**Hand-over after the visit to the railway's purchasing office**

The state railway is tendering for a six-axis arc welding robot arm on a pedestal, to repair wagon frames in its depots. Welders' shoulders and backs are giving out, and seams vary from depot to depot. With the cell builders who asked for the same thing, plan 1,500 a year.

**Work**
- 6 kg at the flange and 1,632 mm reach to the wrist centre.
- Base turn of ±150° or more. The three main axes reach 170°/s, the wrist axes 360°/s.
- Repeatability of ±0.2 mm at the nozzle.

**What it must fit**
- Their 350 A torches need a hollow flange: 62 mm spigot, 44 mm bore, eight M4 on a 56 mm circle, one 4 mm dowel. The 30 mm torch cable runs inside the arm and must not bend below 80 mm radius while the wrist bends ±120°.
- Their wire spools (9 kg in the case) and feeders (4.5 kg) ride on the robot.
- Floor anchors are M20 on a 230 mm square, and must be reachable with the robot mounted. The arm's foot stands 530 mm above the floor, to suit their positioners. Fixed parts stay within a 500 mm square.
- Supply is 200 V three-phase, 1,000 W on average.

**Depot conditions**
- Two shifts, 0 to 45 °C, spatter and grinding dust. Welding current must not stray into the arm.
- The arm without pedestal and welding equipment weighs at most 160 kg, for the depot hoists.
- After a runaway into the end of travel on a main axis, a fitter restores it with hand tools and small spares. No large part is lost.
- Lubricant is checked and changed without dismantling.
- The tender asks for catalogue sizes of bearings and shaft seals.

**Money:** works cost of EUR 9,000 for arm and pedestal, without cabinet and welding equipment.

**Our means:** machining, gear cutting, sheet metal, welding, moulding and painting in house; regular suppliers for forgings, extrusions, all kinds of castings, heat treatment, drives and electrics.

---

## What the reach and the cable ask

The worst case for the shoulder (J2) is the arm stretched level with 6 kg centred at the flange face. I estimate 453 N m there, 177 at the elbow (J3), 9 at the forearm's roll (J4) and 8 at the wrist bend (J5); all are to be tested. A payload 100 mm off the flange axis (J6) asks 6 × 9.81 × 0.1 = 5.9 N m.

Links of 600 and 860 mm, with 150 mm forward at the shoulder and 200 mm up at the elbow, reach 150 + 600 + √(200² + 860²) = 1,633 mm.

The 30 mm torch cable decides the rest: the middle of forearm, wrist and flange belongs to it.

## Keeping the middle free

| Choice | Taken | Rejected, and why |
|---|---|---|
| Wrist motors | Two 40 mm motors beside the cable, in the forearm | At the elbow, with concentric drive tubes. Round a 40 mm conduit, two 3 mm tubes with 5 mm bearings and 2 mm of air need a bore of 76 mm, against 57; the J4 bearings grow with it |
| J4 motor | Under the gearbox | Behind it, on the axis: a 60 mm flange blocks the cable's straight entry |
| Wrist support | One side | A fork is stiffer, but closes in the cable's bow |
| Wrist reduction | Our own hypoid pairs | Three more bought precision reducers work against the EUR 9,000 |
| Feeder and spool | On the turret | On the elbow, 13.5 kg at 600 mm adds 79 N m to J2, which has 107 spare |

A still conduit of 36 mm bore carries the torch cable through J4. The wrist's leads are tied outside it, in the 8.5 mm between conduit and spindle.

## Torque, axis by axis

J1 to J3 have bought cycloidal reducers with their own main bearings. The J1 unit is hollow for the harness, and a 4:1 gear pair brings its motor in from the side. J4 to J6 use a spur pair and a two-start hypoid pair; J6 adds bevels.

| Axis | Ratio | Needed, N m | Motor × ratio × efficiency | Rated |
|---|---|---|---|---|
| J1 | 130 | inertia only | 8 × 130 × 0.8 = 832 | 490, by reducer |
| J2 | 141 | 453 | 8 × 141 × 0.8 = 902 | 560, by reducer |
| J3 | 121 | 177 | 2 × 121 × 0.8 = 194 | 193 |
| J4 | 73.3 | 9 | 1 × 73.3 × 0.72 = 53 | 40 |
| J5 | 72.4 | 8; with J6's 5.9 × 31/28 on top, 14.5 | 0.48 × 72.4 × 0.72 = 25 | 22 |
| J6 | 46.2 | 5.9 | 0.48 × 46.2 × 0.72 = 16 | 10 |

For J4 to J6 only the hypoid's loss is counted. J3 has only 9% in hand, on an estimate: its load must be summed from the pieces' masses before release, and may ask for a stronger motor. Every motor has a brake; J2's holds 8 × 141 = 1,128 N m.

The lower arm is a hollow box, 112 mm wide in the middle with walls of 7 to 8 mm. At a core hole, and without its ribs, the box has a section modulus of about 50,000 mm³, so J2's 1,200 N m peak gives 24 MPa. On J4, a preloaded crossed roller bearing of 90 mm bore takes the forearm's tilt, and a ball bearing steadies the spindle's tail.

## Stops that spend themselves

Rigid stops would pass a runaway into the castings, so each main axis has a small soft part.

- **J1:** a 20 mm S355 pin in the turret meets a hard 22 mm dog in the base, 0.3° past 170°. The drive's peak puts 1,000 / 0.124 = 8.1 kN on it. In a runaway it bends.
- **J2:** two rings of soft aluminium stand on hard steel posts. A runaway crushes the ring's wall.
- **J3:** one block of soft aluminium serves both ends.

The pin, the block and each post with its ring unscrew with hand tools.

## Materials and processes at 1,500 a year

| Pieces | Material | Process, and what it asks |
|---|---|---|
| Pedestal | mild steel S235 | Cut, bent, welded |
| Base | ductile iron | Sand cast; it doesn't move, so its weight costs no torque |
| Turret, lower arm, elbow casing, forearm, wrist housing and head | aluminium A356, T6 | Sand cast with cores; 1° draft, 2.5 mm stock on seats |
| Lid, motor plates, wrist cover | aluminium 6061-T6 | Laser cut from plate, then machined |
| Guide ring, conduit | aluminium 6061-T6 | Turned; sawn tube; welded together |
| Most covers, clamps, guards | steel DC01 | Laser cut and bent |
| Tail cover | PC-ABS | Injection moulded; it tapers in two directions, which sheet would need welds for |
| Spindle, hub, cartridges, flange, torch adapter | steel C45 | Turned; running seats ground |
| Spur gears | 16MnCr5 | Hobbed, case hardened |
| Hypoids, bevels | 42CrMo4 | Teeth milled, pinion threads turned; nitrided without a quench, lapped in pairs |
| Cable grips | NBR | Compression moulded |
| Torch insulator | phenolic laminate | Turned |

Die casting loses for the arms: their closed hollows need sand cores. Straight bevel teeth and cylindrical hypoid pinions can be cut on ordinary machines, which serves the cost. The price of our own hypoids is play, about 2 arcmin at J5.

## Pedestal and floor

The anchors lie inside a 320 mm square column, so the floor plate needs only 350 mm. A window of 200 × 220 mm in the rear face lets a socket wrench reach all four. The upper plates, 440 mm square, are bolted together over 25 mm spacers.

## Harness, hose and welding current

The harness is gripped low in the base and lies loose up to the arm's first clamp. J1's 170° spread over 1.3 m make 131°/m; the leads to the turret's own motors have only 0.5 m and take 340°/m. Robot cables are commonly rated for 180 to 360°/m, so one from the top of that range must be chosen, or the free length must grow. Two sleeves loop across the elbow.

The wire hose runs from turret to elbow in one free bow. The torch needs the flange's 62 mm spigot, but the insulating ring above the flange has a 72 mm recess. A steel adapter therefore sits on the ring and repeats the flange's spigot, bore, threads and dowel. The phenolic ring, a ceramic dowel and bushes under the adapter's four screws insulate it from the flange. The screws' heads lie 1.5 mm below the spigot's foot, where the torch can't touch them. The torch's threads stand between them, turned by 22.5°, which the controller's tool data take up. A silicone boot covers the torch plug's brass.

## Building and servicing it

1. Weld the pedestal and bolt on the levelling plate.
2. Screw the J1 reducer to the base; add turret, stops and J1 motor.
3. Hang the lower arm with its two reducers; fit the J2 motor.
4. Build the J4 gearbox in the elbow casing, hang it, fit the J3 motor.
5. Screw on the forearm, slide in the lid with the wrist's leads tied to its conduit, add the bench-built wrist and then the head.
6. Lay the rest of the harness, close the covers, fill with oil and grease, master the axes, add the welding equipment.

J4 and the wrist run in oil, each with a sight glass. J1 to J3 have grease ports.

## Check against the brief

| Target | Verdict |
|---|---|
| 6 kg at 1,632 mm | Reach met, 1,633 mm; payload to be tested: on the estimates, J5's spare 14 N m and J3's 16 let it centre up to 0.2 m beyond the flange, on its axis |
| Base turn ±150° | Met, ±170° |
| Main axes 170°/s | Met: 210, 190 and 210, at 4,550, 4,465 and 4,235 rpm of the motors' 5,000 |
| Wrist axes 360°/s | Met: singly 400, 400, 600. When J5 and J6 run together in the adverse sense, J6's motor needs 60 × (46.2 + 51.2) = 5,844 rpm of its 6,000. Spur pairs of 62:15 teeth would ask 60 × (54.1 + 59.9) = 6,840, so both wrist motors drive 60:17 |
| ±0.2 mm | To be tested; J5's play alone gives 0.10 each way, and the other axes' must be added before release |
| Torch flange | Met at the flange (spigot 62, bore 44, eight M4 on 56, dowel 4), and again on the insulated adapter; ring and adapter set the nozzle 4 + 20 = 24 mm further out. The fit of a depot torch is to be tested |
| Cable radius 80 mm to ±120° | Estimated 90, to be tested; at J5's full 140° it falls to 78, so the controller must hold J5 to ±120° with this cable |
| Spool and feeder on the robot | Placed: 9 + 4.5 kg on the turret's rack, whose strength at J1's peak is to be worked out |
| Anchors, 530 mm height | Met: 22 mm holes on 230 mm, reached by the window; 465 + 20 + 25 + 20 = 530 mm |
| 500 mm square | Met, 440 |
| 200 V; 1,000 W | Voltage met, with 200 V motors; power to be tested |
| Two shifts, heat, spatter, dust | To be tested, once the lives of gears and bearings and the motors' heat at 45 °C are worked out |
| No stray current | To be tested |
| 160 kg | Estimated 135, to be weighed |
| Runaway repair | To be tested; after one on J3 the J4 bearings must also be checked. Hand tools can't renew them, so their shock load must be calculated, and the block made softer if it dents them |
| Lubricant without dismantling | Met; glasses show the oil, and grease is judged as it leaves its port |
| Catalogue bearings and seals | Bearings met (6814, 6817, 7001, 7202, 71810, 30202, RA6008, RA9008); missed for the wrist's thin seals, which are moulded to order: their three seats must be resized to catalogue seals, and the wrist may grow; J4's 85 × 100 × 6 seals to be confirmed |
| EUR 9,000 | Not costed, which must be done before release; sand castings, our own hypoids, straight bevels and sheet covers serve it |

Still open: the feeder on the turret makes a long wire path, estimated at 37 N of push and 68 N with a worn liner, which the feeder's maker must confirm. J2's reducer is a long unit made to the arm's width, not a catalogue one; its rating needs its maker's word. The wrist axes have no hard stops and rely on the controller; a runaway on J4 would overwind the wrist's leads, so it needs a stop. Some short casting edges are drawn square; those within a hand's reach can cut, so they are broken by 0.5 to 1 mm with a file after machining, before the castings are painted.

The model that follows doesn't yet have the resized wrist seal seats. Its release waits for them, for the open points above, and for a trial of the adapter with a depot torch.

design.py (build123d, millimetres) builds the pieces and their assembly, and ends with product, the parts list, where each made piece names the folder of its shop programs. Its other words: bodies: what moves as one, the first standing still; joins: how the copies of a body hold; joints: a tree, each at 0 in the pose drawn; flexible: thin and springy; couples: gears, screws, belts and cables; cables: drawn only; order: each copy with the way it comes from, and how far; show: about six seconds of the product at work; stands: false if it is held, hung or bolted down; mounted: what a wall, door or bench holds; yearly: how many are made in a year; spec: the ratings, loads, sizes and flows of such a product; drives: what moves each axis; tools: tool points with their payload; tolerances: datums, sizes and fits that matter, by piece. Part 1 of 6:

FILE: design.py
"""Six-axis hollow-wrist arc welding robot, long arm: 6 kg at 1,632 mm, on a welded pedestal.

Castings are drawn in their link's frame (x forward, y to the left, z up, lower arm upright, forearm level).
Round pieces are drawn along z. On J2, J3 and J5 a height counts to the robot's right.
"""
from collections import defaultdict
from contextlib import contextmanager
from functools import cache
from math import acos, asin, atan2, cos, degrees, hypot, pi, radians, sin, sqrt, tan
from typing import NamedTuple

from build123d import *


# ---------------------------------------------------------------- standards
PITCH = {3: 0.5, 4: 0.7, 5: 0.8, 6: 1, 8: 1.25, 10: 1.5, 12: 1.75, 16: 2, 20: 2.5}
CLEARANCE = {3: 3.4, 4: 4.5, 5: 5.5, 6: 6.6, 8: 9, 10: 11, 16: 18}  # ISO 273
HEAD = {3: 5.5, 4: 7, 5: 8.5, 6: 10, 8: 13, 10: 16}  # ISO 4762
WASHER = {8: (8.4, 16, 1.6), 10: (10.5, 20, 2), 16: (17, 30, 3)}  # ISO 7089
SOCKET = {3: 2.5, 4: 3, 5: 4, 6: 5, 8: 6, 10: 8}
KEY = {10: (3, 1.8, 1.4, 14), 12: (4, 2.5, 1.8, 12), 14: (5, 3, 2.3, 16), 15: (5, 3, 2.3, 14), 22: (6, 3.5, 2.8, 20)}  # DIN 6885: width, shaft depth, hub depth, length
END_WASHER = {10: (3, 14, 1.5, 8), 12: (4, 16, 2, 12), 15: (5, 22, 2, 12), 22: (6, 28, 2, 20)}  # screw, outside, thickness, screw length
STOCK, DRAFT = 2.5, 1  # of castings: machining stock, and degrees of draft
PLAY, WIDE_PLAY = 0.03, 0.06  # off a spigot, and off a large one
LEAD = 0.5  # lead-in chamfer
EDGE_BREAK, PAD_EDGE = 0.5, 1  # chamfer on cut edges that a hand meets, and round on cast pads
SHIM = 0.5  # chosen from 0.2 to 0.8 in steps of 0.01 at assembly, to set preload and backlash
SQUEEZED = 0.8  # the share of its cord that an O-ring keeps
GLASS_THREAD = (16, 1.5)
POINT = 140  # drill point
PLAN, SIDE, FRONT = Plane.XY, Plane.XZ, Plane.YZ


def polar(r, angle, at=(0, 0)):
    return at[0] + r * cos(radians(angle)), at[1] + r * sin(radians(angle))


def circle(d, count, start=0, at=(0, 0)):
    return tuple(polar(d / 2, start + 360 * k / count, at) for k in range(count))


def grid(us, vs):
    return tuple((u, v) for u in us for v in vs)


def sign(v):
    return 1 if v > 0 else -1


class Seat(NamedTuple):
    """A round cut from top to floor: a faced boss, a register or a bearing seat. cored: the hole that is there already."""
    frame: Plane
    top: float
    floor: float
    d: float
    at: tuple = (0, 0)
    cored: float = 0
    lead: float = 0


class Flat(NamedTuple):
    """A milled face, pocket or key seat over span = (u0, u1, v0, v1)."""
    frame: Plane
    top: float
    floor: float
    span: tuple
    corner: float = 11


class Groove(NamedTuple):
    """An O-ring's groove in a face, along a rounded rectangle."""
    frame: Plane
    top: float
    way: int
    span: tuple
    corner: float
    cord: float = 1.5
    width: float = 2

    @property
    def floor(self):
        return self.top + self.way * SQUEEZED * self.cord


class Rim(NamedTuple):
    """The edge round a face or an opening, broken all along. at: a point near that edge."""
    frame: Plane
    top: float
    way: int
    at: tuple

    @property
    def floor(self):
        return self.top + self.way * EDGE_BREAK


class Holes(NamedTuple):
    """Drilled holes, with a thread (size, depth), a counterbore (diameter, depth), a countersink or a reamed depth. With d = 0, the counterbore alone."""
    frame: Plane
    top: float
    floor: float
    points: tuple
    d: float
    thread: tuple = ()
    counterbore: tuple = ()
    countersink: float = 0
    reamed: float = 0
    fine_pitch: float = 0


def tapped(frame, top, to, points, m):
    return Holes(frame, top, to - sign(top - to) * 2 * PITCH[m], points, round(m - PITCH[m] + 0.01, 1), thread=(m, abs(top - to)))


def glass_thread(frame, top, floor, points, depth):
    d, pitch = GLASS_THREAD
    return Holes(frame, top, floor, points, d - pitch, thread=(d, depth), fine_pitch=pitch)


def spot_faced(frame, top, to, points, d):
    return Holes(frame, top, to, points, 0, counterbore=(d, abs(top - to)))


def reamed(frame, top, to, points, d):
    return Holes(frame, top, to - sign(top - to), points, round(d - 0.2, 1), reamed=abs(top - to))


def clocking(frame, top, to, points, d):
    """The hole for a dowel that only sets the angle about a spigot or another dowel."""
    return Holes(frame, top, to, points, d + 0.2)


def zero_mark(at, normal):
    """One of the two dimples that line up across a joint at zero. They tell the motor's turn, and its encoder tells the rest."""
    return Holes(Plane(at, z_dir=normal), 0.5, -1.5, ((0, 0),), 2)


class Bolts(NamedTuple):
    """A screwed joint: heads bear at seat, the thread begins at joint. Cap screws are of class 12.9, and their washers of 300 HV.
    Screws in tapped metal are set with anaerobic thread locker, which also seals the J4 motor's through threads."""
    seat: float
    joint: float
    points: tuple
    m: int
    length: int
    kind: str = "Cap screw"
    washers: bool = False

    @property
    def head(self):
        return self.seat + (self.way * WASHER[self.m][2] if self.washers else 0)

    @property
    def way(self):
        return sign(self.seat - self.joint)

    def clear(self, frame=PLAN, top=None, start=None, to=None):
        sunk = () if top is None else (HEAD[self.m] + 1, abs(top - self.seat))
        mouth = next(z for z in (top, start, self.seat) if z is not None)
        return Holes(frame, mouth, (self.joint if to is None else to) - 0.3 * self.way, self.points, CLEARANCE[self.m], counterbore=sunk,
                     countersink=2.24 * self.m * (self.kind == "Countersunk screw"))

    def from_joint(self, frame=PLAN):
        return Holes(frame, self.joint, self.seat + 0.3 * self.way, self.points, CLEARANCE[self.m])

    def spot_faces(self, top, d, frame=PLAN):
        return spot_faced(frame, top, self.seat, self.points, d)

    def tapped(self, frame=PLAN, through=None):
        tip = self.head - self.way * self.length if through is None else through
        return tapped(frame, self.joint, tip - self.way * 2.1 * PITCH[self.m], self.points, self.m)


class Round(NamedTuple):
    """A turned outline: (radius, z) up the outside, and up the bore."""
    outer: tuple
    inner: tuple = ()


class Thread(NamedTuple):
    """A turned thread, from its free end."""
    d: float
    pitch: float
    start: float
    end: float
    male: bool = True


def stepped(z0, outer, inner=(), edge=LEAD):
    """Steps (diameter, up to z) from z0, with a chamfer on every edge that stands out."""
    def side(steps, out):
        points, z = [], z0
        for k, (d, end) in enumerate(steps):
            rises = [out * (d - steps[j][0]) / 2 if 0 <= j < len(steps) else 9 for j in (k - 1, k + 1)]
            a, b = (max(0, min(edge, rise / 2)) for rise in rises)
            points += [(d / 2 - out * a, z)] * bool(a) + [(d / 2, z + a), (d / 2, end - b)] + [(d / 2 - out * b, end)] * bool(b)
            z = end
        return tuple(points)
    return Round(side(outer, 1), side(inner, -1))


def bell_mouth(bore, z, r):
    """The rounded mouth of a bore that a cable slides in, from the face at z."""
    return tuple(polar(r, 270 - angle, (bore / 2 + r, z + r)) for angle in (0, 30, 60, 90))


class Motor(NamedTuple):
    """An AC servo: its face at z = 0, the shaft along +z, sockets toward +x."""
    side: int
    spigot: int
    pilot: float
    pcd: int
    m: int
    flange: int
    length: int
    shaft: int
    reach: float
    shoulder: int
    cap: int
    cap_length: int
    pinion: tuple = ()  # module, teeth and profile shift of a pinion that is cut on the shaft

    @property
    def seal(self):
        return self.shaft + 4, self.shaft + 12, 4

    def bolts(self, face, way, length, at=(0, 0)):
        return Bolts(face + way * self.flange, face, circle(self.pcd, 4, 45, at), self.m, length)


class Reducer(NamedTuple):
    """A cycloidal reducer of J2 or J3: the case is screwed to the lower arm, the carrier to the link that holds the motor."""
    flange: int
    spigot: int
    carrier: int
    end: int
    case_bolts: Bolts
    carrier_bolts: Bolts
    motor: Motor
    motor_face: int

    @property
    def dowel(self):
        return (polar(hypot(*self.carrier_bolts.points[0]) + 3, 0),)


class Spur(NamedTuple):
    """A keyed spur gear: its hub from z = 0, its teeth at the far end."""
    module: float
    teeth: int
    face: float
    length: float
    hub: float
    bore: int
    shift: float = 0

    @property
    def blank(self):
        return stepped(0, [(self.hub, self.length - self.face), (self.module * (self.teeth + 2 + 2 * self.shift), self.length)], [(self.bore, self.length)], 0.3)


class Hypoid(NamedTuple):
    """A high-ratio hypoid pair: a two-start pinion, and a wheel whose flanks are generated from it. Both are cut in tempered steel, nitrided with no quench, lapped together and kept as a pair."""
    teeth: int
    pitch: float
    d: float
    inner: float
    outer: float
    offset: float  # negative for a left hand
    tooth: tuple  # from, to along the pinion
    starts: int = 2

    @property
    def ratio(self):
        return self.teeth / self.starts

    @property
    def lead(self):
        return self.starts * self.pitch

    @property
    def mesh(self):
        """How deep the pinion dips into the wheel."""
        return self.pitch / 2

    @property
    def height(self):
        return self.d / 2 - self.mesh


class Cartridge(NamedTuple):
    """A sleeve round a hypoid pinion, with angular contact bearings back to back: the same number of rows takes the thrust each way."""
    bearing: tuple
    rows: int
    start: int
    end: int
    d: int
    gear: Spur
    flange: tuple = ()  # diameter, seat


# ---------------------------------------------------------------- skeleton
PEDESTAL, SHOULDER, ARM, RISE, FOREARM, HAND = 530, (150, 450), 600, 200, 860, 100
POSE = dict(J1=-3, J2=-53, J3=77, J4=8, J5=98, J6=0)
RANGE = dict(J1=(-170, 170), J2=(-90, 160), J3=(-180, 90), J4=(-190, 190), J5=(-140, 140), J6=(-270, 270))
J2_AXIS, J3_AXIS, J4_AXIS = SIDE.shift_origin((SHOULDER[0], 0, SHOULDER[1])), SIDE.shift_origin((0, 0, ARM)), FRONT.shift_origin((0, 0, RISE))

MOTOR_130 = Motor(130, 110, 6, 145, 8, 14, 173, 22, 49.5, 23, 76, 31)
MOTOR_90 = Motor(90, 80, 4, 100, 6, 10, 118, 14, 38, 14, 76, 28)
MOTOR_60 = Motor(60, 50, 3, 70, 5, 9, 88, 12, 29.5, 12, 54, 20)
MOTOR_40 = Motor(40, 30, 2.5, 46, 4, 7, 112, 8, 22, 6, 38, 20, pinion=(0.5, 17, 0.3))

# ---------------------------------------------------------------- pedestal, from the floor
FLOOR_PLATE, COLUMN, TOP_PLATE = (350, 40), (320, 8), (440, 20)  # side, thickness
COLUMN_BEND, HAND_HOLE, PLATE_CORNER, SPACER_HIGH = 12, 240, 6, 25
COLUMN_TOP = PEDESTAL - 2 * TOP_PLATE[1] - SPACER_HIGH
CORNER_BOLTS, ANCHORS = grid((-190, 190), (-190, 190)), grid((-115, 115), (-115, 115))  # anchors inside the column
COLUMN_WINDOW, WINDOW_CORNER = (-100, 100, 50, 270), 30  # in the rear face: a socket wrench reaches all four anchors with the robot in place
HOLDING_HOLE, COLUMN_HOLES = 7, grid((-100, 100), (25, 295))  # screws through them hold the rear half on the mill
SPACER = stepped(0, [(45, SPACER_HIGH)], [(18, SPACER_HIGH)], 1)

# ---------------------------------------------------------------- base and J1, from the mounting face
FOOT, FOOT_HIGH, BASE_HIGH, BASE_WALL, BASE_BACK = 283, 16, 213, 9, -97
BASE_ROWS = ((0, 130, 137, 66), (BASE_HIGH + STOCK, 103, 144, 17))  # z, radius, x and half width of the prow
FOOT_BOLTS = Bolts(FOOT_HIGH + WASHER[16][2], 0, grid((-125, 125), (-125, 125)), 16, 40, "Hex bolt")
J1_CASE_D, J1_SPIGOT, J1_CARRIER_D, J1_CASE_FOOT = 222, 182, 176, 220
J1_CARRIER = Bolts(192, 210, circle(140, 9), 10, 35)
J1_CASE = Bolts(304, 278, tuple(polar(102, a) for a in (-40, 20, 39, *range(140, 301, 20))), 8, 40, washers=True)
ON_THE_DECK = J1_CASE._replace(points=J1_CASE.points[3:])
BY_THE_TOWER = J1_CASE._replace(points=J1_CASE.points[:3], seat=324, length=60)  # their wide seats stay above the gear room
J1_DOWEL = (polar(70, 20),)
J1_PINION = Spur(1.5, 28, 15, 27, 34, 22)
CENTRE_TEETH, CENTRE_FACE, J1_RATIO = 112, (296, 308), 32.5
CENTRE_BOLTS = Bolts(CENTRE_FACE[1], 298, circle(100, 6), 5, 20)
CENTRE_BEARING, J1_SEAL, GEAR_ROOF, J1_SEAL_AT = (70, 90, 10), (60, 75, 8), 315, 331
CENTRE_GEAR = stepped(CENTRE_FACE[0], [(J1_PINION.module * (CENTRE_TEETH + 2), CENTRE_FACE[1]), (75, GEAR_ROOF), (70.01, GEAR_ROOF + 9.5)], [(112, CENTRE_BOLTS.joint), (62, GEAR_ROOF + 9.5)])
TUBE_FLANGE, TUBE_GROOVE = J1_CARRIER.joint + 6, (211.8, 214.1)
TUBE_TOP, TUBE_BUSH, BUSH_FLANGE = 344, (50, 55, 8), (63, 2)  # a polymer bush in each mouth of the way through J1
CABLE_TUBE = stepped(J1_CARRIER.joint, [(74 - PLAY, TUBE_GROOVE[0]), (71.6, TUBE_GROOVE[1]), (74 - PLAY, TUBE_FLANGE), (60, TUBE_TOP)],
                     [(53, TUBE_TOP - TUBE_BUSH[2] - 0.5), (TUBE_BUSH[1], TUBE_TOP)], 0.3)
GROMMET_D, GROMMET_FLANGE, GROMMET_RIM, GROMMET_PLATE_FRONT = 56, (64, 3), 38, 124  # the harness is gripped low in the base, and twists from there up
GROMMET_BOLTS, LEDGE = Bolts(67, 73, grid((115,), (-28, 28)), 6, 16), (20, 10)  # the ledges are about as thick as the wall that feeds them
GROMMET_TOP = GROMMET_BOLTS.joint + GROMMET_FLANGE[1]
TURRET_R, DECK, J1_MOTOR_FACE = (135, 116), 326, 345
J1_MOTOR_AT = (0, J1_PINION.module * (J1_PINION.teeth + CENTRE_TEETH) / 2)
J1_MOTOR = MOTOR_130.bolts(J1_MOTOR_FACE, 1, 30, J1_MOTOR_AT)
STOP_R, STOP_PIN_D, STOP_DOG_D, STOP_PIN_Z, STOP_DOG_Z, STOP_LUG_TOP = 124, 20, 22, (216, 316), (153, 244), 322
STOP_PIN, STOP_DOG = (stepped(z0, [(d - PLAY, z1)], edge=1) for d, (z0, z1) in ((STOP_PIN_D, STOP_PIN_Z), (STOP_DOG_D, STOP_DOG_Z)))
STOP_BOLT = Bolts(STOP_LUG_TOP - 2, STOP_PIN_Z[1], ((-STOP_R, 0),), 6, 16)
J1_MARK = polar(1, 240)
J1_INLET, J1_INLET_FACE = ((0, 308),), -150
# New grease enters the gear room, goes down through the reducer and leaves by the base. The vent is opened only for the first fill.
J1_VENT, J1_VENT_FACE = (polar(70, 190),), DECK + 2
J1_GREASE_WAYS, J1_DRAIN, GREASE_WAY = circle(140, 3, 40), polar(70, 100), 6.8  # into the carrier from above, and out of it below
J1_OUTLET, J1_OUTLET_FACE = (J1_DRAIN[0], 200), -101
PANEL, PANEL_T = (-70, 70, 24, 204), 4
PANEL_BOSSES, PANEL_BOSS_D = grid((-83, 83), (55,)), 26
PANEL_BOLTS = Bolts(BASE_BACK - PANEL_T, BASE_BACK, grid((-63, 63), (32, 114, 196)), 5, 12)
INLET_AT, BATTERY_AT, GAS_AT, WELD_AT = (-31, 128), (24, 78), (24, 134), (24, 164)
GAS_THREAD, WELD_THREAD = (12, 1), (24, 1.5)
EARTH_STUD = Bolts(BASE_BACK + 1, PANEL_BOLTS.seat, ((INLET_AT[0], 43),), 6, 16)
INLET_BOLTS = Bolts(PANEL_BOLTS.seat - 6.5, PANEL_BOLTS.seat, grid((INLET_AT[0] - 16, INLET_AT[0] + 16), (INLET_AT[1] - 65, INLET_AT[1] + 65)), 4, 10)  # size 24B: 130 x 32
BATTERY_BOLTS = INLET_BOLTS._replace(seat=PANEL_BOLTS.seat - 5, points=grid((BATTERY_AT[0],), (BATTERY_AT[1] - 36, BATTERY_AT[1] + 36)))

# ---------------------------------------------------------------- turret and J2
TOWER = ((70, 300), (70, 507, 20), (90, 530, 20), (210, 530, 20), (230, 507, 20), (230, 390, 20), (155, 285, 14), (90, 285))
TOWER_SIDES, TOWER_PARTING, TOWER_WALL, TOWER_PAD = (-100, 42), -10, 10, 535
J2_INLET, J2_INLET_FACE = ((165, -20),), TOWER_PAD - 2  # grease enters on the motor's side, and leaves through the reducer by the arm's plugs
CLAMP_BOSS, CLAMP_BOSS_FACE = ((182, 373),), -5
J2 = Reducer(164, 134, 114, 118, Bolts(54, 70, circle(150, 16, 11.25), 6, 30), Bolts(27, 43, circle(82, 10, 18), 10, 35, washers=True), MOTOR_130, 8)  # a long unit with discs 17 wide, made to the arm's width
J2_MOTOR, J2_RATIO = MOTOR_130.bolts(J2.motor_face, -1, 30), 141
# Each J2 buffer is a ring of soft aluminium on a steel post. The drive's 15 kN only marks it; in a runaway its wall is crushed by about 7, takes 290 J at up to 55 kN,
# and the ring is replaced. The post's spigot takes the shear, and its collar and thread the tilt.
BUFFER_D, BUFFER_HIGH, J2_BOSS, J2_BUFFERS = 40, 20, 46, (polar(106, 215.5), polar(106, 254.5))
POST_STEM, POST_FLATS, POST_COLLAR, POST_SPIGOT, POST_FLOOR, POST_THREAD = 20, 36, J2_BOSS + 3.5, 28, 32, Thread(16, 2, 7, 28.5)
BUFFER_POST = stepped(POST_THREAD.start, [(POST_THREAD.d, POST_THREAD.end), (13.2, POST_FLOOR + 0.5), (POST_SPIGOT - PLAY, J2_BOSS), (BUFFER_D, POST_COLLAR), (POST_STEM + 0.05, J2_BOSS + BUFFER_HIGH)], edge=1)
BUFFER = stepped(POST_COLLAR, [(BUFFER_D, J2_BOSS + BUFFER_HIGH)], [(POST_STEM, J2_BOSS + BUFFER_HIGH)], 1)
EYE_PADS, EYE_FACE = grid((-53, 53), (291,)), 135
GUIDE_SIDE, GUIDE_SOLE, GUIDE_T, GUIDE_BEND = 62, DECK + 6, 3, 3
GUIDE_BOLTS = Bolts(GUIDE_SOLE + GUIDE_T, GUIDE_SOLE, ((-33, -78), (5, -78)), 6, 12)
GUIDE_OUTLINE = ((-62, 350), (-92, 365), (-92, 420), (-62, 490), (18, 490), (18, 350))
GUIDE_TOE, GUIDE_SLOT, GUIDE_SLOTS = 90, 8, grid((-56, -42), (424, 470))
RACK_SIDE, RACK_T = -180, 8
RACK = ((72, 272, 10), (72, 330, 20), (0, 470, 40), (0, 590, 10), (-70, 590, 10), (-70, 690, 10), (-200, 690, 10), (-200, 450, 40), (-72, 272, 10))
STANDOFF = stepped(0, [(25, -RACK_SIDE - EYE_FACE)], [(11, -RACK_SIDE - EYE_FACE)])
RACK_BOLTS = Bolts(RACK_SIDE - RACK_T, -EYE_FACE, EYE_PADS, 10, 70)
SPOOL_AT, SPOOL = (-118, 500), (310, 110)
FEEDER, FEEDER_DEEP, FEED_LINE, FEED_NIPPLE = (-185, -60, 594, 712), 85, (130, 642), 12
SPOOL_BOLTS = Bolts(RACK_SIDE, RACK_SIDE - RACK_T, circle(70, 3, 90, SPOOL_AT), 8, 25)
FEEDER_BOLTS = Bolts(RACK_SIDE - RACK_T, RACK_SIDE, grid((-160, -90), (615, 670)), 8, 20)

# ---------------------------------------------------------------- lower arm and J3
J3 = Reducer(134, 108, 92, 102, Bolts(58, 72, circle(122, 12, 15), 5, 25), Bolts(31, 47, circle(58, 8, 22.5), 8, 30, washers=True), MOTOR_90, 12)
J3_MOTOR, J3_RATIO = MOTOR_90.bolts(J3.motor_face, -1, 20), 121
ARM_WIDTHS = ((82, 0), (82, 62), (56, 205), (56, 478), (69, 562), (69, ARM))  # half width, height
ARM_INSIDE = ((J2.case_bolts.joint - STOCK, -90), (J2.case_bolts.joint - STOCK, 92, 20), (115, 200, 60), (115, 478, 30), (J3.case_bolts.joint - STOCK, 522, 12), (J3.case_bolts.joint - STOCK, 680))
ARM_OUTSIDE = ((126, 680), (126, 615, 60), (172, 490, 20), (172, 200, 20), (129, 30, 60), (129, -90))
ARM_PARTING, CHANNEL, CHANNEL_FLOOR, ARM_WALL, CORE_HOLES, CORE_HOLE = 120.5, 32, 158, 7, (160, 300, 440), 45
LUG_ANGLE, J2_LUG, J3_LUG = 24, (92, 122, 50), (74, 102, 54)  # radii, and the side to which they reach
J2_CAP, J3_CAP = (64, 133), (50, 131)
J2_PLUGS, J3_PLUGS, PLUG_RECESS = ((-40, 0), (40, 0)), ((0, 0),), (32, 1.5)
J2_PLUG_FACE, J3_PLUG_FACE = J2_CAP[1] - PLUG_RECESS[1], J3_CAP[1] - PLUG_RECESS[1]
ARM_NOTCH, NOTCH_FLOOR, CHANNEL_HOLES = (66, 100, 48, 68), 127, grid((-15, 15), (250, 470))
HAT_T, HAT_BEND = 2, 2
COVER_HAT, CLAMP_HAT, SADDLE_HAT = (34, 38, 272, (-122, 122)), (34, 36, 50, (-14, 14)), (27, 44, 44, (0,))  # half width, height, length, screws
HAT_FLANGE, HAT_SCREW, HAT_HOLE = 17, 10, 6.5
GRIP_T, GRIP_TIGHT, GRIPPED = 16, 0.5, 0.92  # rubber grips: thickness, oversize a side, and a hole's share of its cable
TRUNK_AT, TRUNK_D, STRAND_R, STRAND_STEP = (0, -6), 30, 12, 36  # the trunk is the welding cable with the upper motors' cables round it
RISERS = (((-15, 13), 9), ((-5, 20), 5), ((15, 13), 9), ((5, 20), 5), ((-21, -2), 6), ((21, -2), 6))  # J1 and J2 power and encoder, gas, feeder
STRANDS = (7, 5, 6, 5, 5, 5, 5, 5)  # J3 to J6 power and encoder
ELBOW_SLEEVE, SLEEVE_BORE = 16, 14.5  # two side by side, one for the J3 and J4 leads and one for the wrist's
IN_SLEEVE = [(side, 225 - 90 * (side + k)) for side in (-1, 1) for k in range(4)]  # each lead's sleeve, and its angle there
SADDLE_BUNDLES, SADDLE_LEADS_R = 7.5, 5
SADDLE_LEADS = [polar(SADDLE_LEADS_R, angle, (side * SADDLE_BUNDLES, 0)) for side, angle in IN_SLEEVE]
SADDLE_HOLE, SADDLE_FLANGE = 32, (38, 3)  # the leads enter square to the casing's side, and turn one by one under the saddle
CHANNEL_DEEP, TRUNK_HIGH = 13, 13

# ---------------------------------------------------------------- elbow casing and J4
GEARBOX_ROWS = ((78, 172), (141, 172), (183, 134))  # x, across the flats
GEARBOX_BACK, GEARBOX_FRONT, CASING_SIDE, WEB_PARTING = GEARBOX_ROWS[0][0], GEARBOX_ROWS[-1][0], 46, 39
SPUR_BOX, SPUR_BOX_Z = (55, 178, -CASING_SIDE, 74), (62, 103)
WEB = ((0, -54), (40, -40, 10), (135, 20, 10), (135, 102), (52, 102, 14), (37, 76), (-46, 76, 6), (-46, 0))
# The J3 buffer is a block of soft aluminium. The drive only marks it; in a runaway the arm's lug crushes one end, and the block is replaced.
J3_BUFFER_WIDE, J3_BUFFER_EDGE = 28, 1.5
J3_BUFFER_OUT, J3_BUFFER_HALF = polar(88, 10)  # the centre of a round end; the arm's lug meets it 2 degrees past each end of the range
J3_BUFFER_PLANE = Plane(SIDE.location * Rot(0, 0, 45) * Pos(J3_BUFFER_OUT, 0))
J3_BUFFER = Bolts(CASING_SIDE + 10, CASING_SIDE, grid((0,), (-11, 11)), 10, 25)  # they stand back from the ends that crush, and are tightened to 25 N m
J4_HYPOID = Hypoid(57, 4.5, 16.5, 55, 66, -30, (44, 61))
J4_PINION, J4_GEAR = Spur(0.8, 28, 11, 18, 20, 12), Spur(0.8, 72, 9, 17, 20, 12)
J4_CARTRIDGE = Cartridge((15, 35, 11), 1, 73, 111, 41, J4_GEAR, (60, 106))
J4_PINION_AT = (128, -J4_HYPOID.offset)
J4_MOTOR_AT, J4_MOTOR_FACE = (J4_PINION_AT[0] - J4_GEAR.module * (J4_PINION.teeth + J4_GEAR.teeth) / 2, J4_PINION_AT[1]), 54
J4_FACE = J4_PINION_AT[0] + J4_HYPOID.height
J4_MOTOR = MOTOR_60.bolts(J4_MOTOR_FACE, -1, 16, J4_MOTOR_AT)
J4_PLATE_SPAN = (*SPUR_BOX[:2], -27, SPUR_BOX[3])
J4_PLATE = Bolts(58.2, SPUR_BOX_Z[0], grid((64, 122, 169), (-21, 68)), 4, 12)
J4_PLATE_DOWELS, J4_PLATE_GROOVE = ((172, 0), (93, 68)), Groove(PLAN, SPUR_BOX_Z[0], -1, (58.5, 166, -16, 63), 6)
J4_CARTRIDGE_BOLTS = Bolts(J4_CARTRIDGE.end, J4_CARTRIDGE.flange[1], circle(51, 4, 45), 4, 12)
J4_BEARING, J4_BEARING_AT, J4_SEAL, J4_SEALS_AT = (85, 110, 13), 103, (85, 100, 6), (94, 176)
J4_MAIN_BEARING, J4_MAIN_AT = (90, 106, 8), 162  # preloaded crossed rollers, clamped in the casing; the ball bearing steadies the spindle's tail
J4_MAIN_END, J4_RETAINER = J4_MAIN_AT + J4_MAIN_BEARING[2], (101, 134)
J4_RETAINER_BOLTS = Bolts(J4_MAIN_AT - 4, J4_MAIN_AT, circle(117, 8, 22.5), 4, 12, "Countersunk screw")
J4_WHEEL_BOLTS = Bolts(152, 146, circle(102, 8), 4, 12)
J4_CARRIER_BOLTS = Bolts(94, 102, circle(147, 6, 30), 5, 16)
J4_WHEEL_SEAT, J4_FLANGE, J4_FLANGE_AT = 89, 110, J4_WHEEL_BOLTS.joint + SHIM  # the shim between wheel and flange sets the mesh, with the main bearing clamped
SPINDLE_THREAD, RING_NUT_D, NUT_SLOT = Thread(88, 1, J4_SEALS_AT[1], J4_MAIN_END + 2), 94.5, (6, 1.5)  # a ring nut clamps the main bearing's inner ring
NUT_THREAD = SPINDLE_THREAD._replace(start=J4_MAIN_END, end=SPINDLE_THREAD.start, male=False)
SPINDLE = stepped(92, [(85.01, 116), (J4_WHEEL_SEAT - PLAY, J4_FLANGE_AT), (J4_FLANGE, J4_WHEEL_BOLTS.seat), (94, J4_MAIN_AT), (90.01, J4_MAIN_END - 0.3),
                       (86.4, SPINDLE_THREAD.end), (SPINDLE_THREAD.d, SPINDLE_THREAD.start), (85.01, 187)], [(57, 187)])
J4_CARRIER = stepped(94, [(157, 102), (136 - WIDE_PLAY, 107), (132.8, 110), (136 - WIDE_PLAY, 116)], [(100, 100), (96, 101.5), (104, J4_BEARING_AT - SHIM), (110, 116)], 0.3)
LID_FACE = 70
LID_BOLTS = Bolts(74.2, GEARBOX_BACK, circle(171, 8, 22.5), 4, 12)
CONDUIT_D, CONDUIT_BORE, CONDUIT_SPAN = 40, 36, (LID_FACE + 2, 470)  # it stands still inside J4, and parts the torch cable from the wrist's leads
CONDUIT_BUSH, CONDUIT_BUSH_FLANGE = (33, CONDUIT_BORE, 10), (CONDUIT_D, 2)  # in its tip, where the torch cable bears
GUIDE_RING_BOLTS, GUIDE_RING_SEAT = Bolts(LID_FACE - 3, LID_FACE, circle(76, 6), 3, 8, "Countersunk screw"), 66  # the ring is the conduit's welded flange
GUIDE_RING = Round(stepped(GUIDE_RING_BOLTS.seat, [(86, LID_FACE), (GUIDE_RING_SEAT - 0.1, GEARBOX_BACK), (46, 86)]).outer,
                   bell_mouth(CONDUIT_BORE, GUIDE_RING_BOLTS.seat, 4) + stepped(0, [], [(CONDUIT_BORE, CONDUIT_SPAN[0]), (CONDUIT_D + 0.2, 86)]).inner[2:])
LEAD_R, LEAD_ANGLES, LEAD_TIES_AT = CONDUIT_D / 2 + 2.5, (159, 173, 201, 187), (112, 222)  # J5 and J6 power and encoder
COMB_AT, COMB_HOLES = 512, ((-48, 17), (-58, 9), (-48, -17), (-58, -9))
J4_GLASS, J4_DRAIN, J4_VENT, TOP_PAD, TOP_PAD_SPAN = ((123, RISE + 22),), ((150, 78),), ((126, 0),), 291, (80, 137, -26, 26)
J3_OUTLET, J3_OUTLET_FACE = ((-21.5, 0),), -47
GUARD_BACK, GUARD_FLOOR, GUARD_KNEE, GUARD_TOP, GUARD_SIDES, GUARD_T, GUARD_BEND = 57, -64, (124, 3), 53, (-77, 30), 2, 2
GUARD_BOLTS = Bolts(CASING_SIDE, GUARD_SIDES[1], ((72, 20), (100, 20)), 5, 25)
SADDLE_AT = (122, 80)
SHELF_TOP, SHELF_HOLES = 80, grid((-29, 21), (-28, 38))
SHELF_SIDE_HOLES, SHELF_PAD, SHELF_PAD_FACE = grid((-37, 12), (68,)), 14, -54
LEAD_PANEL_AT = Plane((0, *polar(GEARBOX_ROWS[0][1] / 2, 225, (0, RISE))), (1, 0, 0), (0, -1, -1))  # on the gearbox's lower right flat, over the way for the wrist's leads
LEAD_PANEL, LEAD_ENTRY, LEAD_GROMMET = (LID_FACE + 1, 113, -15, 29), (88, 7), (12.5, 16, 19)  # the grommet's bore, groove and outside
LEAD_PANEL_BOLTS = Bolts(2, 0, grid((107,), (-8, 10)), 4, 8, "Button screw")
CHEEK_TAB, CHEEK_WINDOW = (81, 96, 88), (64, 119, -58, -37)
PLUG_AT, PLUG_SIDE, PLUG_TILT, PLUG_GRIP = (5, RISE - 20), 12, 22, 38  # the torch cable's plug, behind the gearbox
PLUG_STEPS, PLUG_BRASS, BOOT_WALL, BOOT_LAP = (45, 92, 114), (34, 10), 3, 10  # ends of grip, barrel and wire inlet; the boot covers all the brass, and laps onto hose and cable
WELD_CABLE_D, PLUG_LUG, PLUG_LUG_LENGTH = 16, Pos(0, 0, 62) * Rot(0, 0, 20) * Rot(0, -90, 0), 32
PLUG_CLAMP, PLUG_CLAMP_AT = (71, 58, 30, 52), polar(22, 180 + PLUG_TILT, PLUG_AT)  # DIN 3015-1 group 5: length, height, width, between the screws
BRACKET_T, BRACKET_BEND, BRACKET_SIDE, BRACKET_TOE = 4, 4, PLUG_CLAMP[1] / 2 - PLUG_SIDE, 50
BRACKET_OUTLINE = ((-44, 100), (-44, 212, 8), (-12, 212, 8), (33, 100))
BRACKET_BOLTS = Bolts(SHELF_TOP + BRACKET_T, SHELF_TOP, SHELF_HOLES[1::2], 8, 16, washers=True)
PLUG_CLAMP_BOLTS = Bolts(PLUG_SIDE + PLUG_CLAMP[1] / 2 - 6, -BRACKET_SIDE, circle(PLUG_CLAMP[3], 2, 90 + PLUG_TILT, PLUG_CLAMP_AT), 6, 60)

# ---------------------------------------------------------------- forearm, x from the elbow
TUBE, TUBE_BORE, TUBE_SPAN = 102, 88, (184, 580)
FOREARM_BOLTS = Bolts(108, 187, circle(71, 8, 22.5), 5, 90)
FOREARM_DOWEL = ((35.5, 0),)
BEAM_IN, COVER_SEAM, COVER_GAP, COVER_T, COVER_BEND, BAY_HIGH = 22, 60, 1.5, 2, 5, 42.5
BULGE_ROWS = ((415, 44, 26, 6), (500, 121, 56, 16), (560, 121, 56, 16), (564, 118, 52, 15), (720, 118, 52, 15))  # x, outer side, half height, corner
BULGE_END, BULGE_OUT, BULGE_HIGH, BULGE_CORNER = BULGE_ROWS[-1]
FLANGE_BACK, TONGUE, TONGUE_HIGH, COVER_RIM = 708, 84, BULGE_HIGH - COVER_T - 0.05, COVER_SEAM + COVER_GAP
COVER_SPAN, COVER_WINDOW, SIDE_PLATE = (540, FLANGE_BACK - COVER_GAP), (590, 688, -20, 20), (574, 704, -34, 34)
COVER_BOLTS = [Bolts(s * BULGE_HIGH, s * TONGUE_HIGH, grid((575, 620, 665), (-73,)), 4, 10, "Button screw") for s in (1, -1)]
SIDE_PLATE_BOLTS = Bolts(BULGE_OUT + COVER_T, BULGE_OUT, grid((581, 697), (-27, 27)), 4, 8, "Button screw")
TAIL_SPAN, TAIL_WALL, TAIL_DRAFT, TAIL_WELL = (437, 560), 3, 1, 9
TAIL_FILLET, WELL_FILLET = 2, 0.8  # inside the knee, with one wall more outside, and at the wells' roots
TAIL_SEAM_BOLTS = Bolts(BULGE_OUT + TAIL_WALL, BULGE_OUT, grid((550,), (-29, 0, 29)), 4, 8, "Button screw")
TAIL_BOLTS = Bolts(COVER_RIM + TAIL_WALL, COVER_RIM, grid((456,), (-20, 20)), 4, 10, "Button screw")
HOOD_SPAN, HOOD_T, HOOD_LEG, HOOD_HOLE = (566, 636), 2, 50, 5
HOOD_BOLTS = [Bolts(s * (BULGE_HIGH + HOOD_T), s * BULGE_HIGH, grid((578, 624), (-41,)), 4, 10, "Button screw") for s in (1, -1)]
BLANKING_SCREWS = Bolts(-TUBE / 2 - 0.01, -TUBE / 2, grid((455, 532), (0,)), 6, 6, "Button screw")  # they close two equipment threads under the tube

# ---------------------------------------------------------------- wrist, from the wrist centre
WRIST_BACK, WRIST_IN, WRIST_OUT, WRIST_HIGH, WRIST_NOSE, WRIST_RIM = -130, 50, 118, 50, 53, 110
PLATE_BACK, GEAR_FLOOR, J5_FACE, J6_FACE, WHEEL_ROOM = BULGE_END - FOREARM, -104, 83.5, 86, 83
J5_HYPOID, J6_HYPOID = Hypoid(41, 4, 14.5, 32.5, 40.5, -20.5, (25, 36)), Hypoid(29, 4, 14.5, 21, 28, 15, (13, 25))
WRIST_MODULE, WRIST_PINION_TEETH, WRIST_SHIFT = MOTOR_40.pinion
WRIST_GEAR = Spur(WRIST_MODULE, 60, 6, 21, 16, 10, -WRIST_SHIFT)
WRIST_CARTRIDGE = Cartridge((12, 28, 8), 2, 46, -GEAR_FLOOR, 32, WRIST_GEAR)
WRIST_PINIONS_AT = [(-face - h.height, -h.offset) for face, h in ((J5_FACE, J5_HYPOID), (J6_FACE, J6_HYPOID))]
WRIST_MOTORS_AT = [(y + sqrt((WRIST_MODULE * (WRIST_PINION_TEETH + WRIST_GEAR.teeth) / 2) ** 2 - (to - z) ** 2), to) for (y, z), to in zip(WRIST_PINIONS_AT, (21, -21))]
WRIST_MOTORS = [MOTOR_40.bolts(PLATE_BACK, -1, 12, at) for at in WRIST_MOTORS_AT]
CLAMP_BOLTS = Bolts(GEAR_FLOOR - 6, GEAR_FLOOR + 0.2, ((-102, 3.5), (-77.5, 1.7)), 4, 16)  # the clamp bears on the two cartridges alone
WRIST_GROOVE = Groove(FRONT, WRIST_BACK, 1, (-111, -52, -35, 39), 16)
WRIST_INNER_BOLTS = Bolts(-119, PLATE_BACK, grid((-34,), (-39, 39)), 5, 30)
WRIST_OUTER_BOLTS = Bolts(FLANGE_BACK - FOREARM, WRIST_BACK, grid((-100,), (-43.5, 43.5)), 5, 30)
WRIST_DOWELS = grid((-34,), (-24, 20))
J5_BEARING, J5_SEAL, J5_BEARINGS_AT, J5_FLOOR = (50, 65, 7), (55, 65, 4), (57, 64), 71
# Tapered rollers back to back, preloaded by their spacer: J6's peak torque puts 3 kN on the one by the wheel, of its static 14 kN.
J6_SHAFT_BEARING, J6_SHAFT_SPAN = (15, 35, 11.75), (42, 68)
J6_SHAFT_RIB = J6_SHAFT_SPAN[0] + J6_SHAFT_BEARING[2], J6_SHAFT_SPAN[1] - J6_SHAFT_BEARING[2]
HUB_GROOVE, HUB_END = (39.2, 41.5), 71.2
J5_HUB = stepped(37.5, [(84 - WIDE_PLAY, HUB_GROOVE[0]), (81.6, HUB_GROOVE[1]), (84 - WIDE_PLAY, 43), (100, 49), (55, 57), (50.01, HUB_END)],
                 [(76, 41), (J6_SHAFT_BEARING[1], J6_SHAFT_RIB[0]), (30, J6_SHAFT_RIB[1]), (J6_SHAFT_BEARING[1], HUB_END)], 0.3)
RETAINER_BOLTS = Bolts(J5_FLOOR + 3, J5_FLOOR, circle(72, 6, 30), 3, 8, "Countersunk screw")
J5_WHEEL_PCD = (J5_BEARING[0] + J6_SHAFT_BEARING[1]) / 2
J5_WHEEL_BOLTS = Bolts(78, HUB_END, circle(J5_WHEEL_PCD, 6), 4, 16, "Countersunk screw")
J5_WHEEL_DOWEL, HEAD_DOWEL, FLANGE_DOWEL = (polar(J5_WHEEL_PCD / 2, 30),), (polar(46, 180),), (polar(26.5, 337.5),)  # each carries its joint's peak torque
SIDE_COVER_FACE, SIDE_COVER_BACK, SIDE_COVER_TAIL, WRIST_RIM_ROOT = WRIST_RIM + 6, -55, 26, 100
SIDE_COVER_BOLTS = Bolts(SIDE_COVER_FACE - 4, WRIST_RIM, tuple(polar(47, a) for a in (20, 62, 112, 138, 222, 248, 298, 340)), 4, 12)
WRIST_GLASS, WRIST_PLUGS = ((2, 28),), ((-30, 0), (18, -28), (33, 0))
BEVEL_MODULE, BEVEL_TEETH, BEVEL_FACE = 2.5, (31, 28), 8
HYPOID_BACKLASH, BEVEL_BACKLASH = 0.015, 0.02  # of each pair, lapped and shimmed: room for the 0.01 of run-out that the ground seats leave, and 0.10 each way at the nozzle from J5
CHEEK, CHEEK_R, HEAD_SPAN, HEAD_D, HEAD_RIBS = (21, 43), 52, (20, 66), 94, (28, 35)
HEAD_BOLTS = Bolts(23.5, CHEEK[1], tuple(polar(46, s * a) for a in (76, 118, 156) for s in (1, -1)), 4, 25)
J6_BEARING, J6_BEARING_AT, J6_SEAL, J6_SEAL_AT, LINER_SEAL, LINER_SEAL_AT = (60, 76, 8), 54, (62, 72, 5), 85, (48, 56, 4), 25
NOSE_FACE, CRUSH = 91, 1.35  # the chamfer that holds an O-ring of 1 mm cord in a corner
NOSE = stepped(62, [(76 - PLAY, HEAD_SPAN[1]), (92, NOSE_FACE)], [(71, 66), (65, J6_SEAL_AT), (72, NOSE_FACE)])
NOSE_BOLTS = Bolts(87, HEAD_SPAN[1], circle(83, 8, 22.5), 3, 30)
FLANGE_SPIGOT = 47  # in the ring gear
TOOL_FLANGE = stepped(59, [(FLANGE_SPIGOT - PLAY, 62), (64.4, J6_SEAL_AT - 1), (62 - PLAY, HAND)], [(44, HAND)], 0.3)  # a hollow welding flange: spigot 62, bore 44, 8 x M4 on 56, dowel 4 H7
FLANGE_BOLTS = Bolts(86, 61.8, tuple(polar(26.5, 22.5 + 45 * k) for k in (0, 1, 2, 4, 5, 6)), 3, 30)
TOOL_HOLES, TOOL_DOWEL = circle(56, 8), (polar(28, 157.5),)
LINER = Round(stepped(HEAD_SPAN[0], [(48.04, 44)], edge=0.3).outer, bell_mouth(44, HEAD_SPAN[0], 1.4) + stepped(0, [], [(44, 44)]).inner[2:])
ADAPTER_SPIGOT = 72
INSULATOR = stepped(HAND - 6, [(80, HAND + 7)], [(62, HAND), (44, HAND + 4), (ADAPTER_SPIGOT, HAND + 7)])
ADAPTER_BOLTS, ADAPTER_BUSH = Bolts(HAND + 9.5, HAND, circle(56, 4), 4, 16), (6, 9, 1.5)  # sleeve, flange, its thickness
# The torch adapter repeats the tool flange's end, turned so that its threads stand between the sunk screws. Their heads lie below the spigot's foot, clear of the torch.
ADAPTER_TOP, ADAPTER_TURN = HAND + 24, -22.5
ADAPTER = stepped(HAND + 4, [(ADAPTER_SPIGOT - PLAY, HAND + 7.3), (80, ADAPTER_TOP - 9), (62 - PLAY, ADAPTER_TOP)], [(44, ADAPTER_TOP)], 0.3)
TORCH_FACE = Plane((0, 0, ADAPTER_TOP - HAND), (*polar(1, ADAPTER_TURN), 0), (0, 0, 1))  # the torch is drawn as on the tool flange, and moved here
TORCH_BOLTS = Bolts(HAND + 5.5, HAND, circle(56, 4), 4, 12)
TORCH_CONE, TORCH_STRAIGHT, TORCH_BEND, TORCH_R, TORCH_END, NOZZLE, TORCH_CLOCK = 155, 175, 22, 100, 50, 52, 180


# ================================================================ modelling helpers
def outline(plane, points, corner=0):
    """A face on plane through points (u, v) or (u, v, corner radius)."""
    with BuildSketch() as sketch:
        add(Face(Wire.make_polygon([p[:2] for p in points])))
        for p in points:
            if r := (p[2] if len(p) > 2 else corner):
                fillet(sketch.vertices().sort_by_distance((*p[:2], 0))[0], r)
    return plane * sketch.sketch.face()


def disc(plane, d, at=(0, 0)):
    return plane * Pos(*at) * Face(Wire.make_circle(d / 2))


def corners(u0, u1, v0, v1):
    return (u0, v0), (u1, v0), (u1, v1), (u0, v1)


def octagon(across, diagonal=None):
    a, b = across / 2, (diagonal or across) / sqrt(2) - across / 2
    return (a, -b), (a, b), (b, a), (-b, a), (-a, b), (-a, -b), (-b, -a), (b, -a)


def prism(frame, points, z0, z1, corner=0, edge=0):
    with BuildPart() as part:
        extrude(outline(frame.offset(z0), points, corner), z1 - z0, dir=frame.z_dir)
        if edge:
            ends = part.faces().sort_by(Axis(frame.origin, frame.z_dir))
            fillet(ends[0].edges() + ends[-1].edges(), edge)
    return part.part


def boss(frame, d, z0, z1, at=(0, 0), edge=0):
    solid = Solid.make_cylinder(d / 2, abs(z1 - z0), Plane(frame.from_local_coords((*at, min(z0, z1))), frame.x_dir, frame.z_dir))
    return solid.fillet(edge, solid.edges().filter_by(GeomType.CIRCLE)) if edge else solid


def drawn(section, *reaches, edge=0, angle=DRAFT):
    """A cast form: full size at section, and drafted toward the end of each reach."""
    with BuildPart() as form:
        for reach in reaches:
            neutral = Plane(section.center(), z_dir=section.normal_at() * sign(reach))
            with BuildPart() as half:
                extrude(section, reach)
                draft(half.faces().filter_by(neutral, reverse=True), neutral, angle)
                if edge:
                    fillet(half.faces().sort_by(Axis(neutral.origin, neutral.z_dir))[-1].edges(), edge)
    return form.part


def cast_block(frame, points, z0, z1, corner=0, edge=0):
    return drawn(outline(frame.offset(z0), points, corner), z1 - z0, edge=edge)


def cast_boss(frame, d, z0, z1, at=(0, 0), edge=0):
    return drawn(disc(frame.offset(z0), d, at), z1 - z0, edge=edge)


def lean(reach):
    return abs(reach) * tan(radians(DRAFT))


def ridged(u0, u1, v0, v1, corner=0):
    """A cast outline, drafted both ways from a parting at v = 0."""
    return (u0 + lean(v0), v0, corner), (u1 - lean(v0), v0, corner), (u1, 0), (u1 - lean(v1), v1, corner), (u0 + lean(v1), v1, corner), (u0, 0)


def spun(points):
    """Points (radius, z) revolved about z."""
    return Solid.revolve(Face(Wire.make_polygon([(r, 0, z) for r, z in points])), 360, Axis.Z)


def turned(shape):
    return spun([*shape.outer, *(shape.inner[::-1] or [(0, shape.outer[-1][1]), (0, shape.outer[0][1])])])


def ring(bore, d, z0, z1):
    return spun(corners(bore / 2, d / 2, z0, z1))


def facing(frame, at, z, way=1):
    return Plane(frame.from_local_coords((*at, z)), frame.x_dir, frame.z_dir * way).location


def removed(cut):
    """What one cut takes away."""
    way, depth = sign(cut.top - cut.floor), abs(cut.top - cut.floor)
    if isinstance(cut, Flat):
        return [prism(cut.frame, corners(*cut.span), *sorted((cut.top, cut.floor)), cut.corner)]
    if isinstance(cut, Groove):
        outer, inner = (Flat(cut.frame, cut.top, cut.floor, tuple(v + s * more for v, s in zip(cut.span, (-1, 1, -1, 1))), cut.corner + more) for more in (cut.width / 2, -cut.width / 2))
        return [removed(outer)[0] - removed(inner)[0]]
    r = cut.d / 2
    if isinstance(cut, Seat):
        wall, points = [(r + cut.lead, 0)] + [(r, -cut.lead)] * bool(cut.lead) + [(r, -depth), (0, -depth)], [cut.at]
    else:
        wide, deep = cut.thread or cut.counterbore or (cut.d + 0.2, cut.reamed)
        mouth = [(wide / 2, 0), (wide / 2, -deep), (r, -deep)] if deep else [(cut.countersink / 2, 0), (r, r - cut.countersink / 2)] if cut.countersink else [(r, 0)]
        wall, points = mouth + [(r, -depth), (0, -depth - r / tan(radians(POINT / 2)))] * bool(r), cut.points
    tool = spun([(0, 0), *wall])
    return [facing(cut.frame, p, cut.top, way) * tool for p in points]

def rim_of(shape, cut):
    """A rim's wire, and whether it lies round an opening."""
    level, near = cut.frame.offset(cut.top), cut.frame.from_local_coords((*cut.at, cut.top))
    faces = [face for face in shape.faces().filter_by(level) if level.contains(face.center(), 0.001)]
    return min(((wire, wire in face.inner_wires()) for face in faces for wire in face.wires()), key=lambda rim: rim[0].distance_to(near))


def rim_chamfer(shape, cut, over=0.2):
    """What a chamfer takes from a rim; it runs out past a drafted wall."""
    wire, opening = rim_of(shape, cut)
    out, down = sign(not opening), cut.frame.z_dir * cut.way
    land = Face(wire.offset_2d(-out * (EDGE_BREAK + over), Kind.INTERSECTION)).translate(down * -over)
    neutral, cone = Plane(land.center(), z_dir=down), Solid.extrude(land, down * (EDGE_BREAK + 3 * over))
    cone = cone.draft(cone.faces().filter_by(neutral, reverse=True), neutral, -45 * out)
    wall = Solid.extrude(Face(wire.offset_2d(out * over, Kind.INTERSECTION)), down * (EDGE_BREAK + 2 * over))
    return cone - wall if opening else wall - cone


def machined(blank, cuts):
    with BuildPart() as part:
        add(blank)
        for kind in (Flat, Groove, Seat, Holes):
            if tools := [solid for cut in cuts.values() if isinstance(cut, kind) for solid in removed(cut)]:
                add(tools, mode=Mode.SUBTRACT)
        for tool in [rim_chamfer(part.part, cut) for cut in cuts.values() if isinstance(cut, Rim)]:
            add(tool, mode=Mode.SUBTRACT)
    return part.part


def o_ring_groove(size, z):
    """The face groove for an O-ring (bore, cord), squeezed by a fifth."""
    middle, cord = size[0] + size[1], size[1]
    return ring(middle - 1.35 * cord, middle + 1.35 * cord, z - SQUEEZED * cord, z + SQUEEZED * cord)


def key_seat(d, middle, run_out=0):
    w, deep, _, length = KEY[d]
    return Flat(FRONT, d / 2, d / 2 - deep, (-w / 2, w / 2, middle - length / 2, middle + length / 2 + run_out), 0.45 * w)


# ================================================================ pedestal
def square(side):
    return corners(-side / 2, side / 2, -side / 2, side / 2)


def both_rims(name, frame, thickness, at):
    return {f"{name}, face": Rim(frame, thickness, -1, at), f"{name}, back": Rim(frame, 0, 1, at)}


FLOOR_PLATE_CUTS = {"anchor holes": Holes(PLAN, FLOOR_PLATE[1], -1, ANCHORS, 22), **both_rims("outer edge", PLAN, FLOOR_PLATE[1], (FLOOR_PLATE[0] / 2, 0))}
UPPER_PLATE_CUTS = {"corner holes": Holes(PLAN, TOP_PLATE[1], -1, CORNER_BOLTS, CLEARANCE[16]), **both_rims("outer edge", PLAN, TOP_PLATE[1], (TOP_PLATE[0] / 2, 0))}
TOP_PLATE_CUTS = UPPER_PLATE_CUTS | both_rims("hand hole edge", PLAN, TOP_PLATE[1], (HAND_HOLE / 2, 0))
LEVELLING_PLATE_CUTS = UPPER_PLATE_CUTS | {"foot threads": FOOT_BOLTS.tapped(PLAN.offset(TOP_PLATE[1]), through=-TOP_PLATE[1])}
COLUMN_WALL = FRONT.offset(COLUMN[0] / 2 - COLUMN[1])
COLUMN_REAR_HALF_CUTS = {"holding holes": Holes(COLUMN_WALL, COLUMN[1], -1, COLUMN_HOLES, HOLDING_HOLE), **both_rims("window edge", COLUMN_WALL, COLUMN[1], (0, COLUMN_WINDOW[3]))}


def make_floor_plate():
    return machined(prism(PLAN, square(FLOOR_PLATE[0]), 0, FLOOR_PLATE[1], PLATE_CORNER), FLOOR_PLATE_CUTS)


def make_column_half():
    a, t = COLUMN[0] / 2, COLUMN[1]
    section = [(0, -a), (a, -a, COLUMN_BEND + t), (a, a, COLUMN_BEND + t), (0, a), (0, a - t), (a - t, a - t, COLUMN_BEND), (a - t, t - a, COLUMN_BEND), (0, t - a)]
    return prism(PLAN, section, 0, COLUMN_TOP - FLOOR_PLATE[1])


def make_column_rear_half():
    with BuildPart() as half:
        add(make_column_half())
        add(prism(FRONT, corners(*COLUMN_WINDOW), 0, COLUMN[0], WINDOW_CORNER), mode=Mode.SUBTRACT)
    return machined(half.part, COLUMN_REAR_HALF_CUTS)


def make_top_plate():
    with BuildPart() as plate:
        with BuildSketch():
            RectangleRounded(TOP_PLATE[0], TOP_PLATE[0], PLATE_CORNER)
            Circle(HAND_HOLE / 2, mode=Mode.SUBTRACT)  # for welding and painting inside
        extrude(amount=TOP_PLATE[1])
    return machined(plate.part, TOP_PLATE_CUTS)


def make_levelling_plate():
    return machined(prism(PLAN, square(TOP_PLATE[0]), 0, TOP_PLATE[1], PLATE_CORNER), LEVELLING_PLATE_CUTS)


def make_spacer():
    return machined(turned(SPACER), {})


# ================================================================ base
def base_section(z, wall=0):
    """Round behind, with two flat cheeks that run forward to the prow."""
    (z0, *low), (z1, *high) = BASE_ROWS
    r, x, w = (a + (b - a) * (z - z0) / (z1 - z0) for a, b in zip(low, high))
    r, x, w, crease = r - wall, x - wall, w - wall / 2, 30
    y = sqrt(r * r - crease * crease)
    with BuildSketch(PLAN.offset(z)) as section:
        with BuildLine():
            ThreePointArc((crease, y), (-r, 0), (crease, -y))
            Polyline((crease, -y), (x, -w), (x, w), (crease, y))
        make_face()
        fillet(section.vertices().group_by(Axis.X)[-1], 10)
    return section.sketch.face()


@cache
def base_skin():
    """Parted at the sole."""
    side, top = PANEL[1] + 2, PANEL[3] + 3
    with BuildPart() as skin:
        loft([base_section(z) for z, *_ in BASE_ROWS], ruled=True)
        add(prism(FRONT, ((-side - lean(top), 0), (side + lean(top), 0), (side, top), (-side, top)), BASE_BACK, -50, 8))
        add([boss(FRONT, PANEL_BOSS_D, BASE_BACK, -60, at) for at in PANEL_BOSSES])
        split(bisect_by=FRONT.offset(BASE_BACK))
        add(cast_block(PLAN, octagon(FOOT, 392), -STOCK, FOOT_HIGH + 2, 6, 1.5))
        fillet([edge for edge in sharp_edges(skin.part) if abs(edge.center().Z - FOOT_HIGH - 2) < 0.01], 2.4)
    return skin.part


@cache
def base_core():
    with BuildPart() as core:
        loft([base_section(z, BASE_WALL) for z in (-20, J1_CARRIER.seat - STOCK)], ruled=True)
        split(bisect_by=FRONT.offset(BASE_BACK + 14))
        fillet(core.faces().sort_by(Axis.Z)[-1].edges(), 4)
        add(prism(FRONT, corners(-56, 56, 34, 185), BASE_BACK - 20, -50, 8))
        add(boss(PLAN, 50, 150, BASE_HIGH + 20))
        add(prism(PLAN, corners(STOP_R - 22, 160, -60, 60), STOP_DOG_Z[0] - 7, BASE_HIGH, 6, 4), mode=Mode.SUBTRACT)  # the prow is solid round the stop dog
        half, under = LEDGE[0] / 2, GROMMET_BOLTS.joint
        add([prism(PLAN, corners(x - half, 160, y - half, y + half), under, under + LEDGE[1], 6, 2) for x, y in GROMMET_BOLTS.points], mode=Mode.SUBTRACT)
    return core.part


BASE_CUTS = {
    "sole": Flat(PLAN, -STOCK, 0, (-155, 155, -155, 155)),
    **{f"{name} relief": Flat(PLAN, 0, 4, (-48, 48, s * FOOT / 2 - 14, s * FOOT / 2 + 14)) for name, s in (("left", 1), ("right", -1))},
    "carrier screw seats": J1_CARRIER.spot_faces(J1_CARRIER.seat - STOCK, 20),
    "carrier screw holes": J1_CARRIER.from_joint(),
    "top face": Flat(PLAN, BASE_HIGH + STOCK, BASE_HIGH, (-115, 155, -115, 115)),
    "reducer register": Seat(PLAN, BASE_HIGH, J1_CARRIER.joint, J1_CARRIER_D, cored=50, lead=1),
    "cable bore": Seat(PLAN, J1_CARRIER.joint, J1_CARRIER.seat - 4, TUBE_BUSH[1], cored=50, lead=LEAD),
    "dowel hole": clocking(PLAN, J1_CARRIER.joint, J1_CARRIER.joint - 9, J1_DOWEL, 6),
    "stop socket": Seat(PLAN, BASE_HIGH, STOP_DOG_Z[0], STOP_DOG_D, (STOP_R, 0), lead=1),
    "punch hole": Holes(PLAN, STOP_DOG_Z[0], STOP_DOG_Z[0] - 9, ((STOP_R, 0),), 8),
    "grease way": Holes(PLAN, J1_CARRIER.joint, J1_OUTLET[1] - 2, (J1_DRAIN,), GREASE_WAY + 0.7),
    "grease outlet face": Flat(PLAN, BASE_HIGH + 1, J1_OUTLET[1] - 8, (-48, 48, -J1_OUTLET_FACE, 24 - J1_OUTLET_FACE)),
    "grease outlet": tapped(SIDE, J1_OUTLET_FACE, J1_OUTLET_FACE + 12, (J1_OUTLET,), 8)._replace(floor=1 - J1_DRAIN[1]),
    "grommet plate threads": GROMMET_BOLTS.tapped(through=GROMMET_BOLTS.joint + LEDGE[1]),
    "J1 zero mark": zero_mark(Vector(*J1_MARK) * 104 + (0, 0, 209), J1_MARK),
    "foot holes": Holes(PLAN, -STOCK, FOOT_BOLTS.seat, FOOT_BOLTS.points, CLEARANCE[16]),
    "washer seats": FOOT_BOLTS._replace(seat=FOOT_HIGH).spot_faces(FOOT_HIGH + 2, 36),
    "panel threads": PANEL_BOLTS.tapped(FRONT),
}


def casting(skin, core, cuts):
    with BuildPart() as part:
        add(skin)
        add(core, mode=Mode.SUBTRACT)
    return machined(part.part, cuts)


def make_base():
    return casting(base_skin(), base_core(), BASE_CUTS)


CONNECTOR_PLATE_CUTS = {
    "connector threads": INLET_BOLTS.tapped(FRONT, through=BASE_BACK),
    "battery case threads": BATTERY_BOLTS.tapped(FRONT, through=BASE_BACK),
}
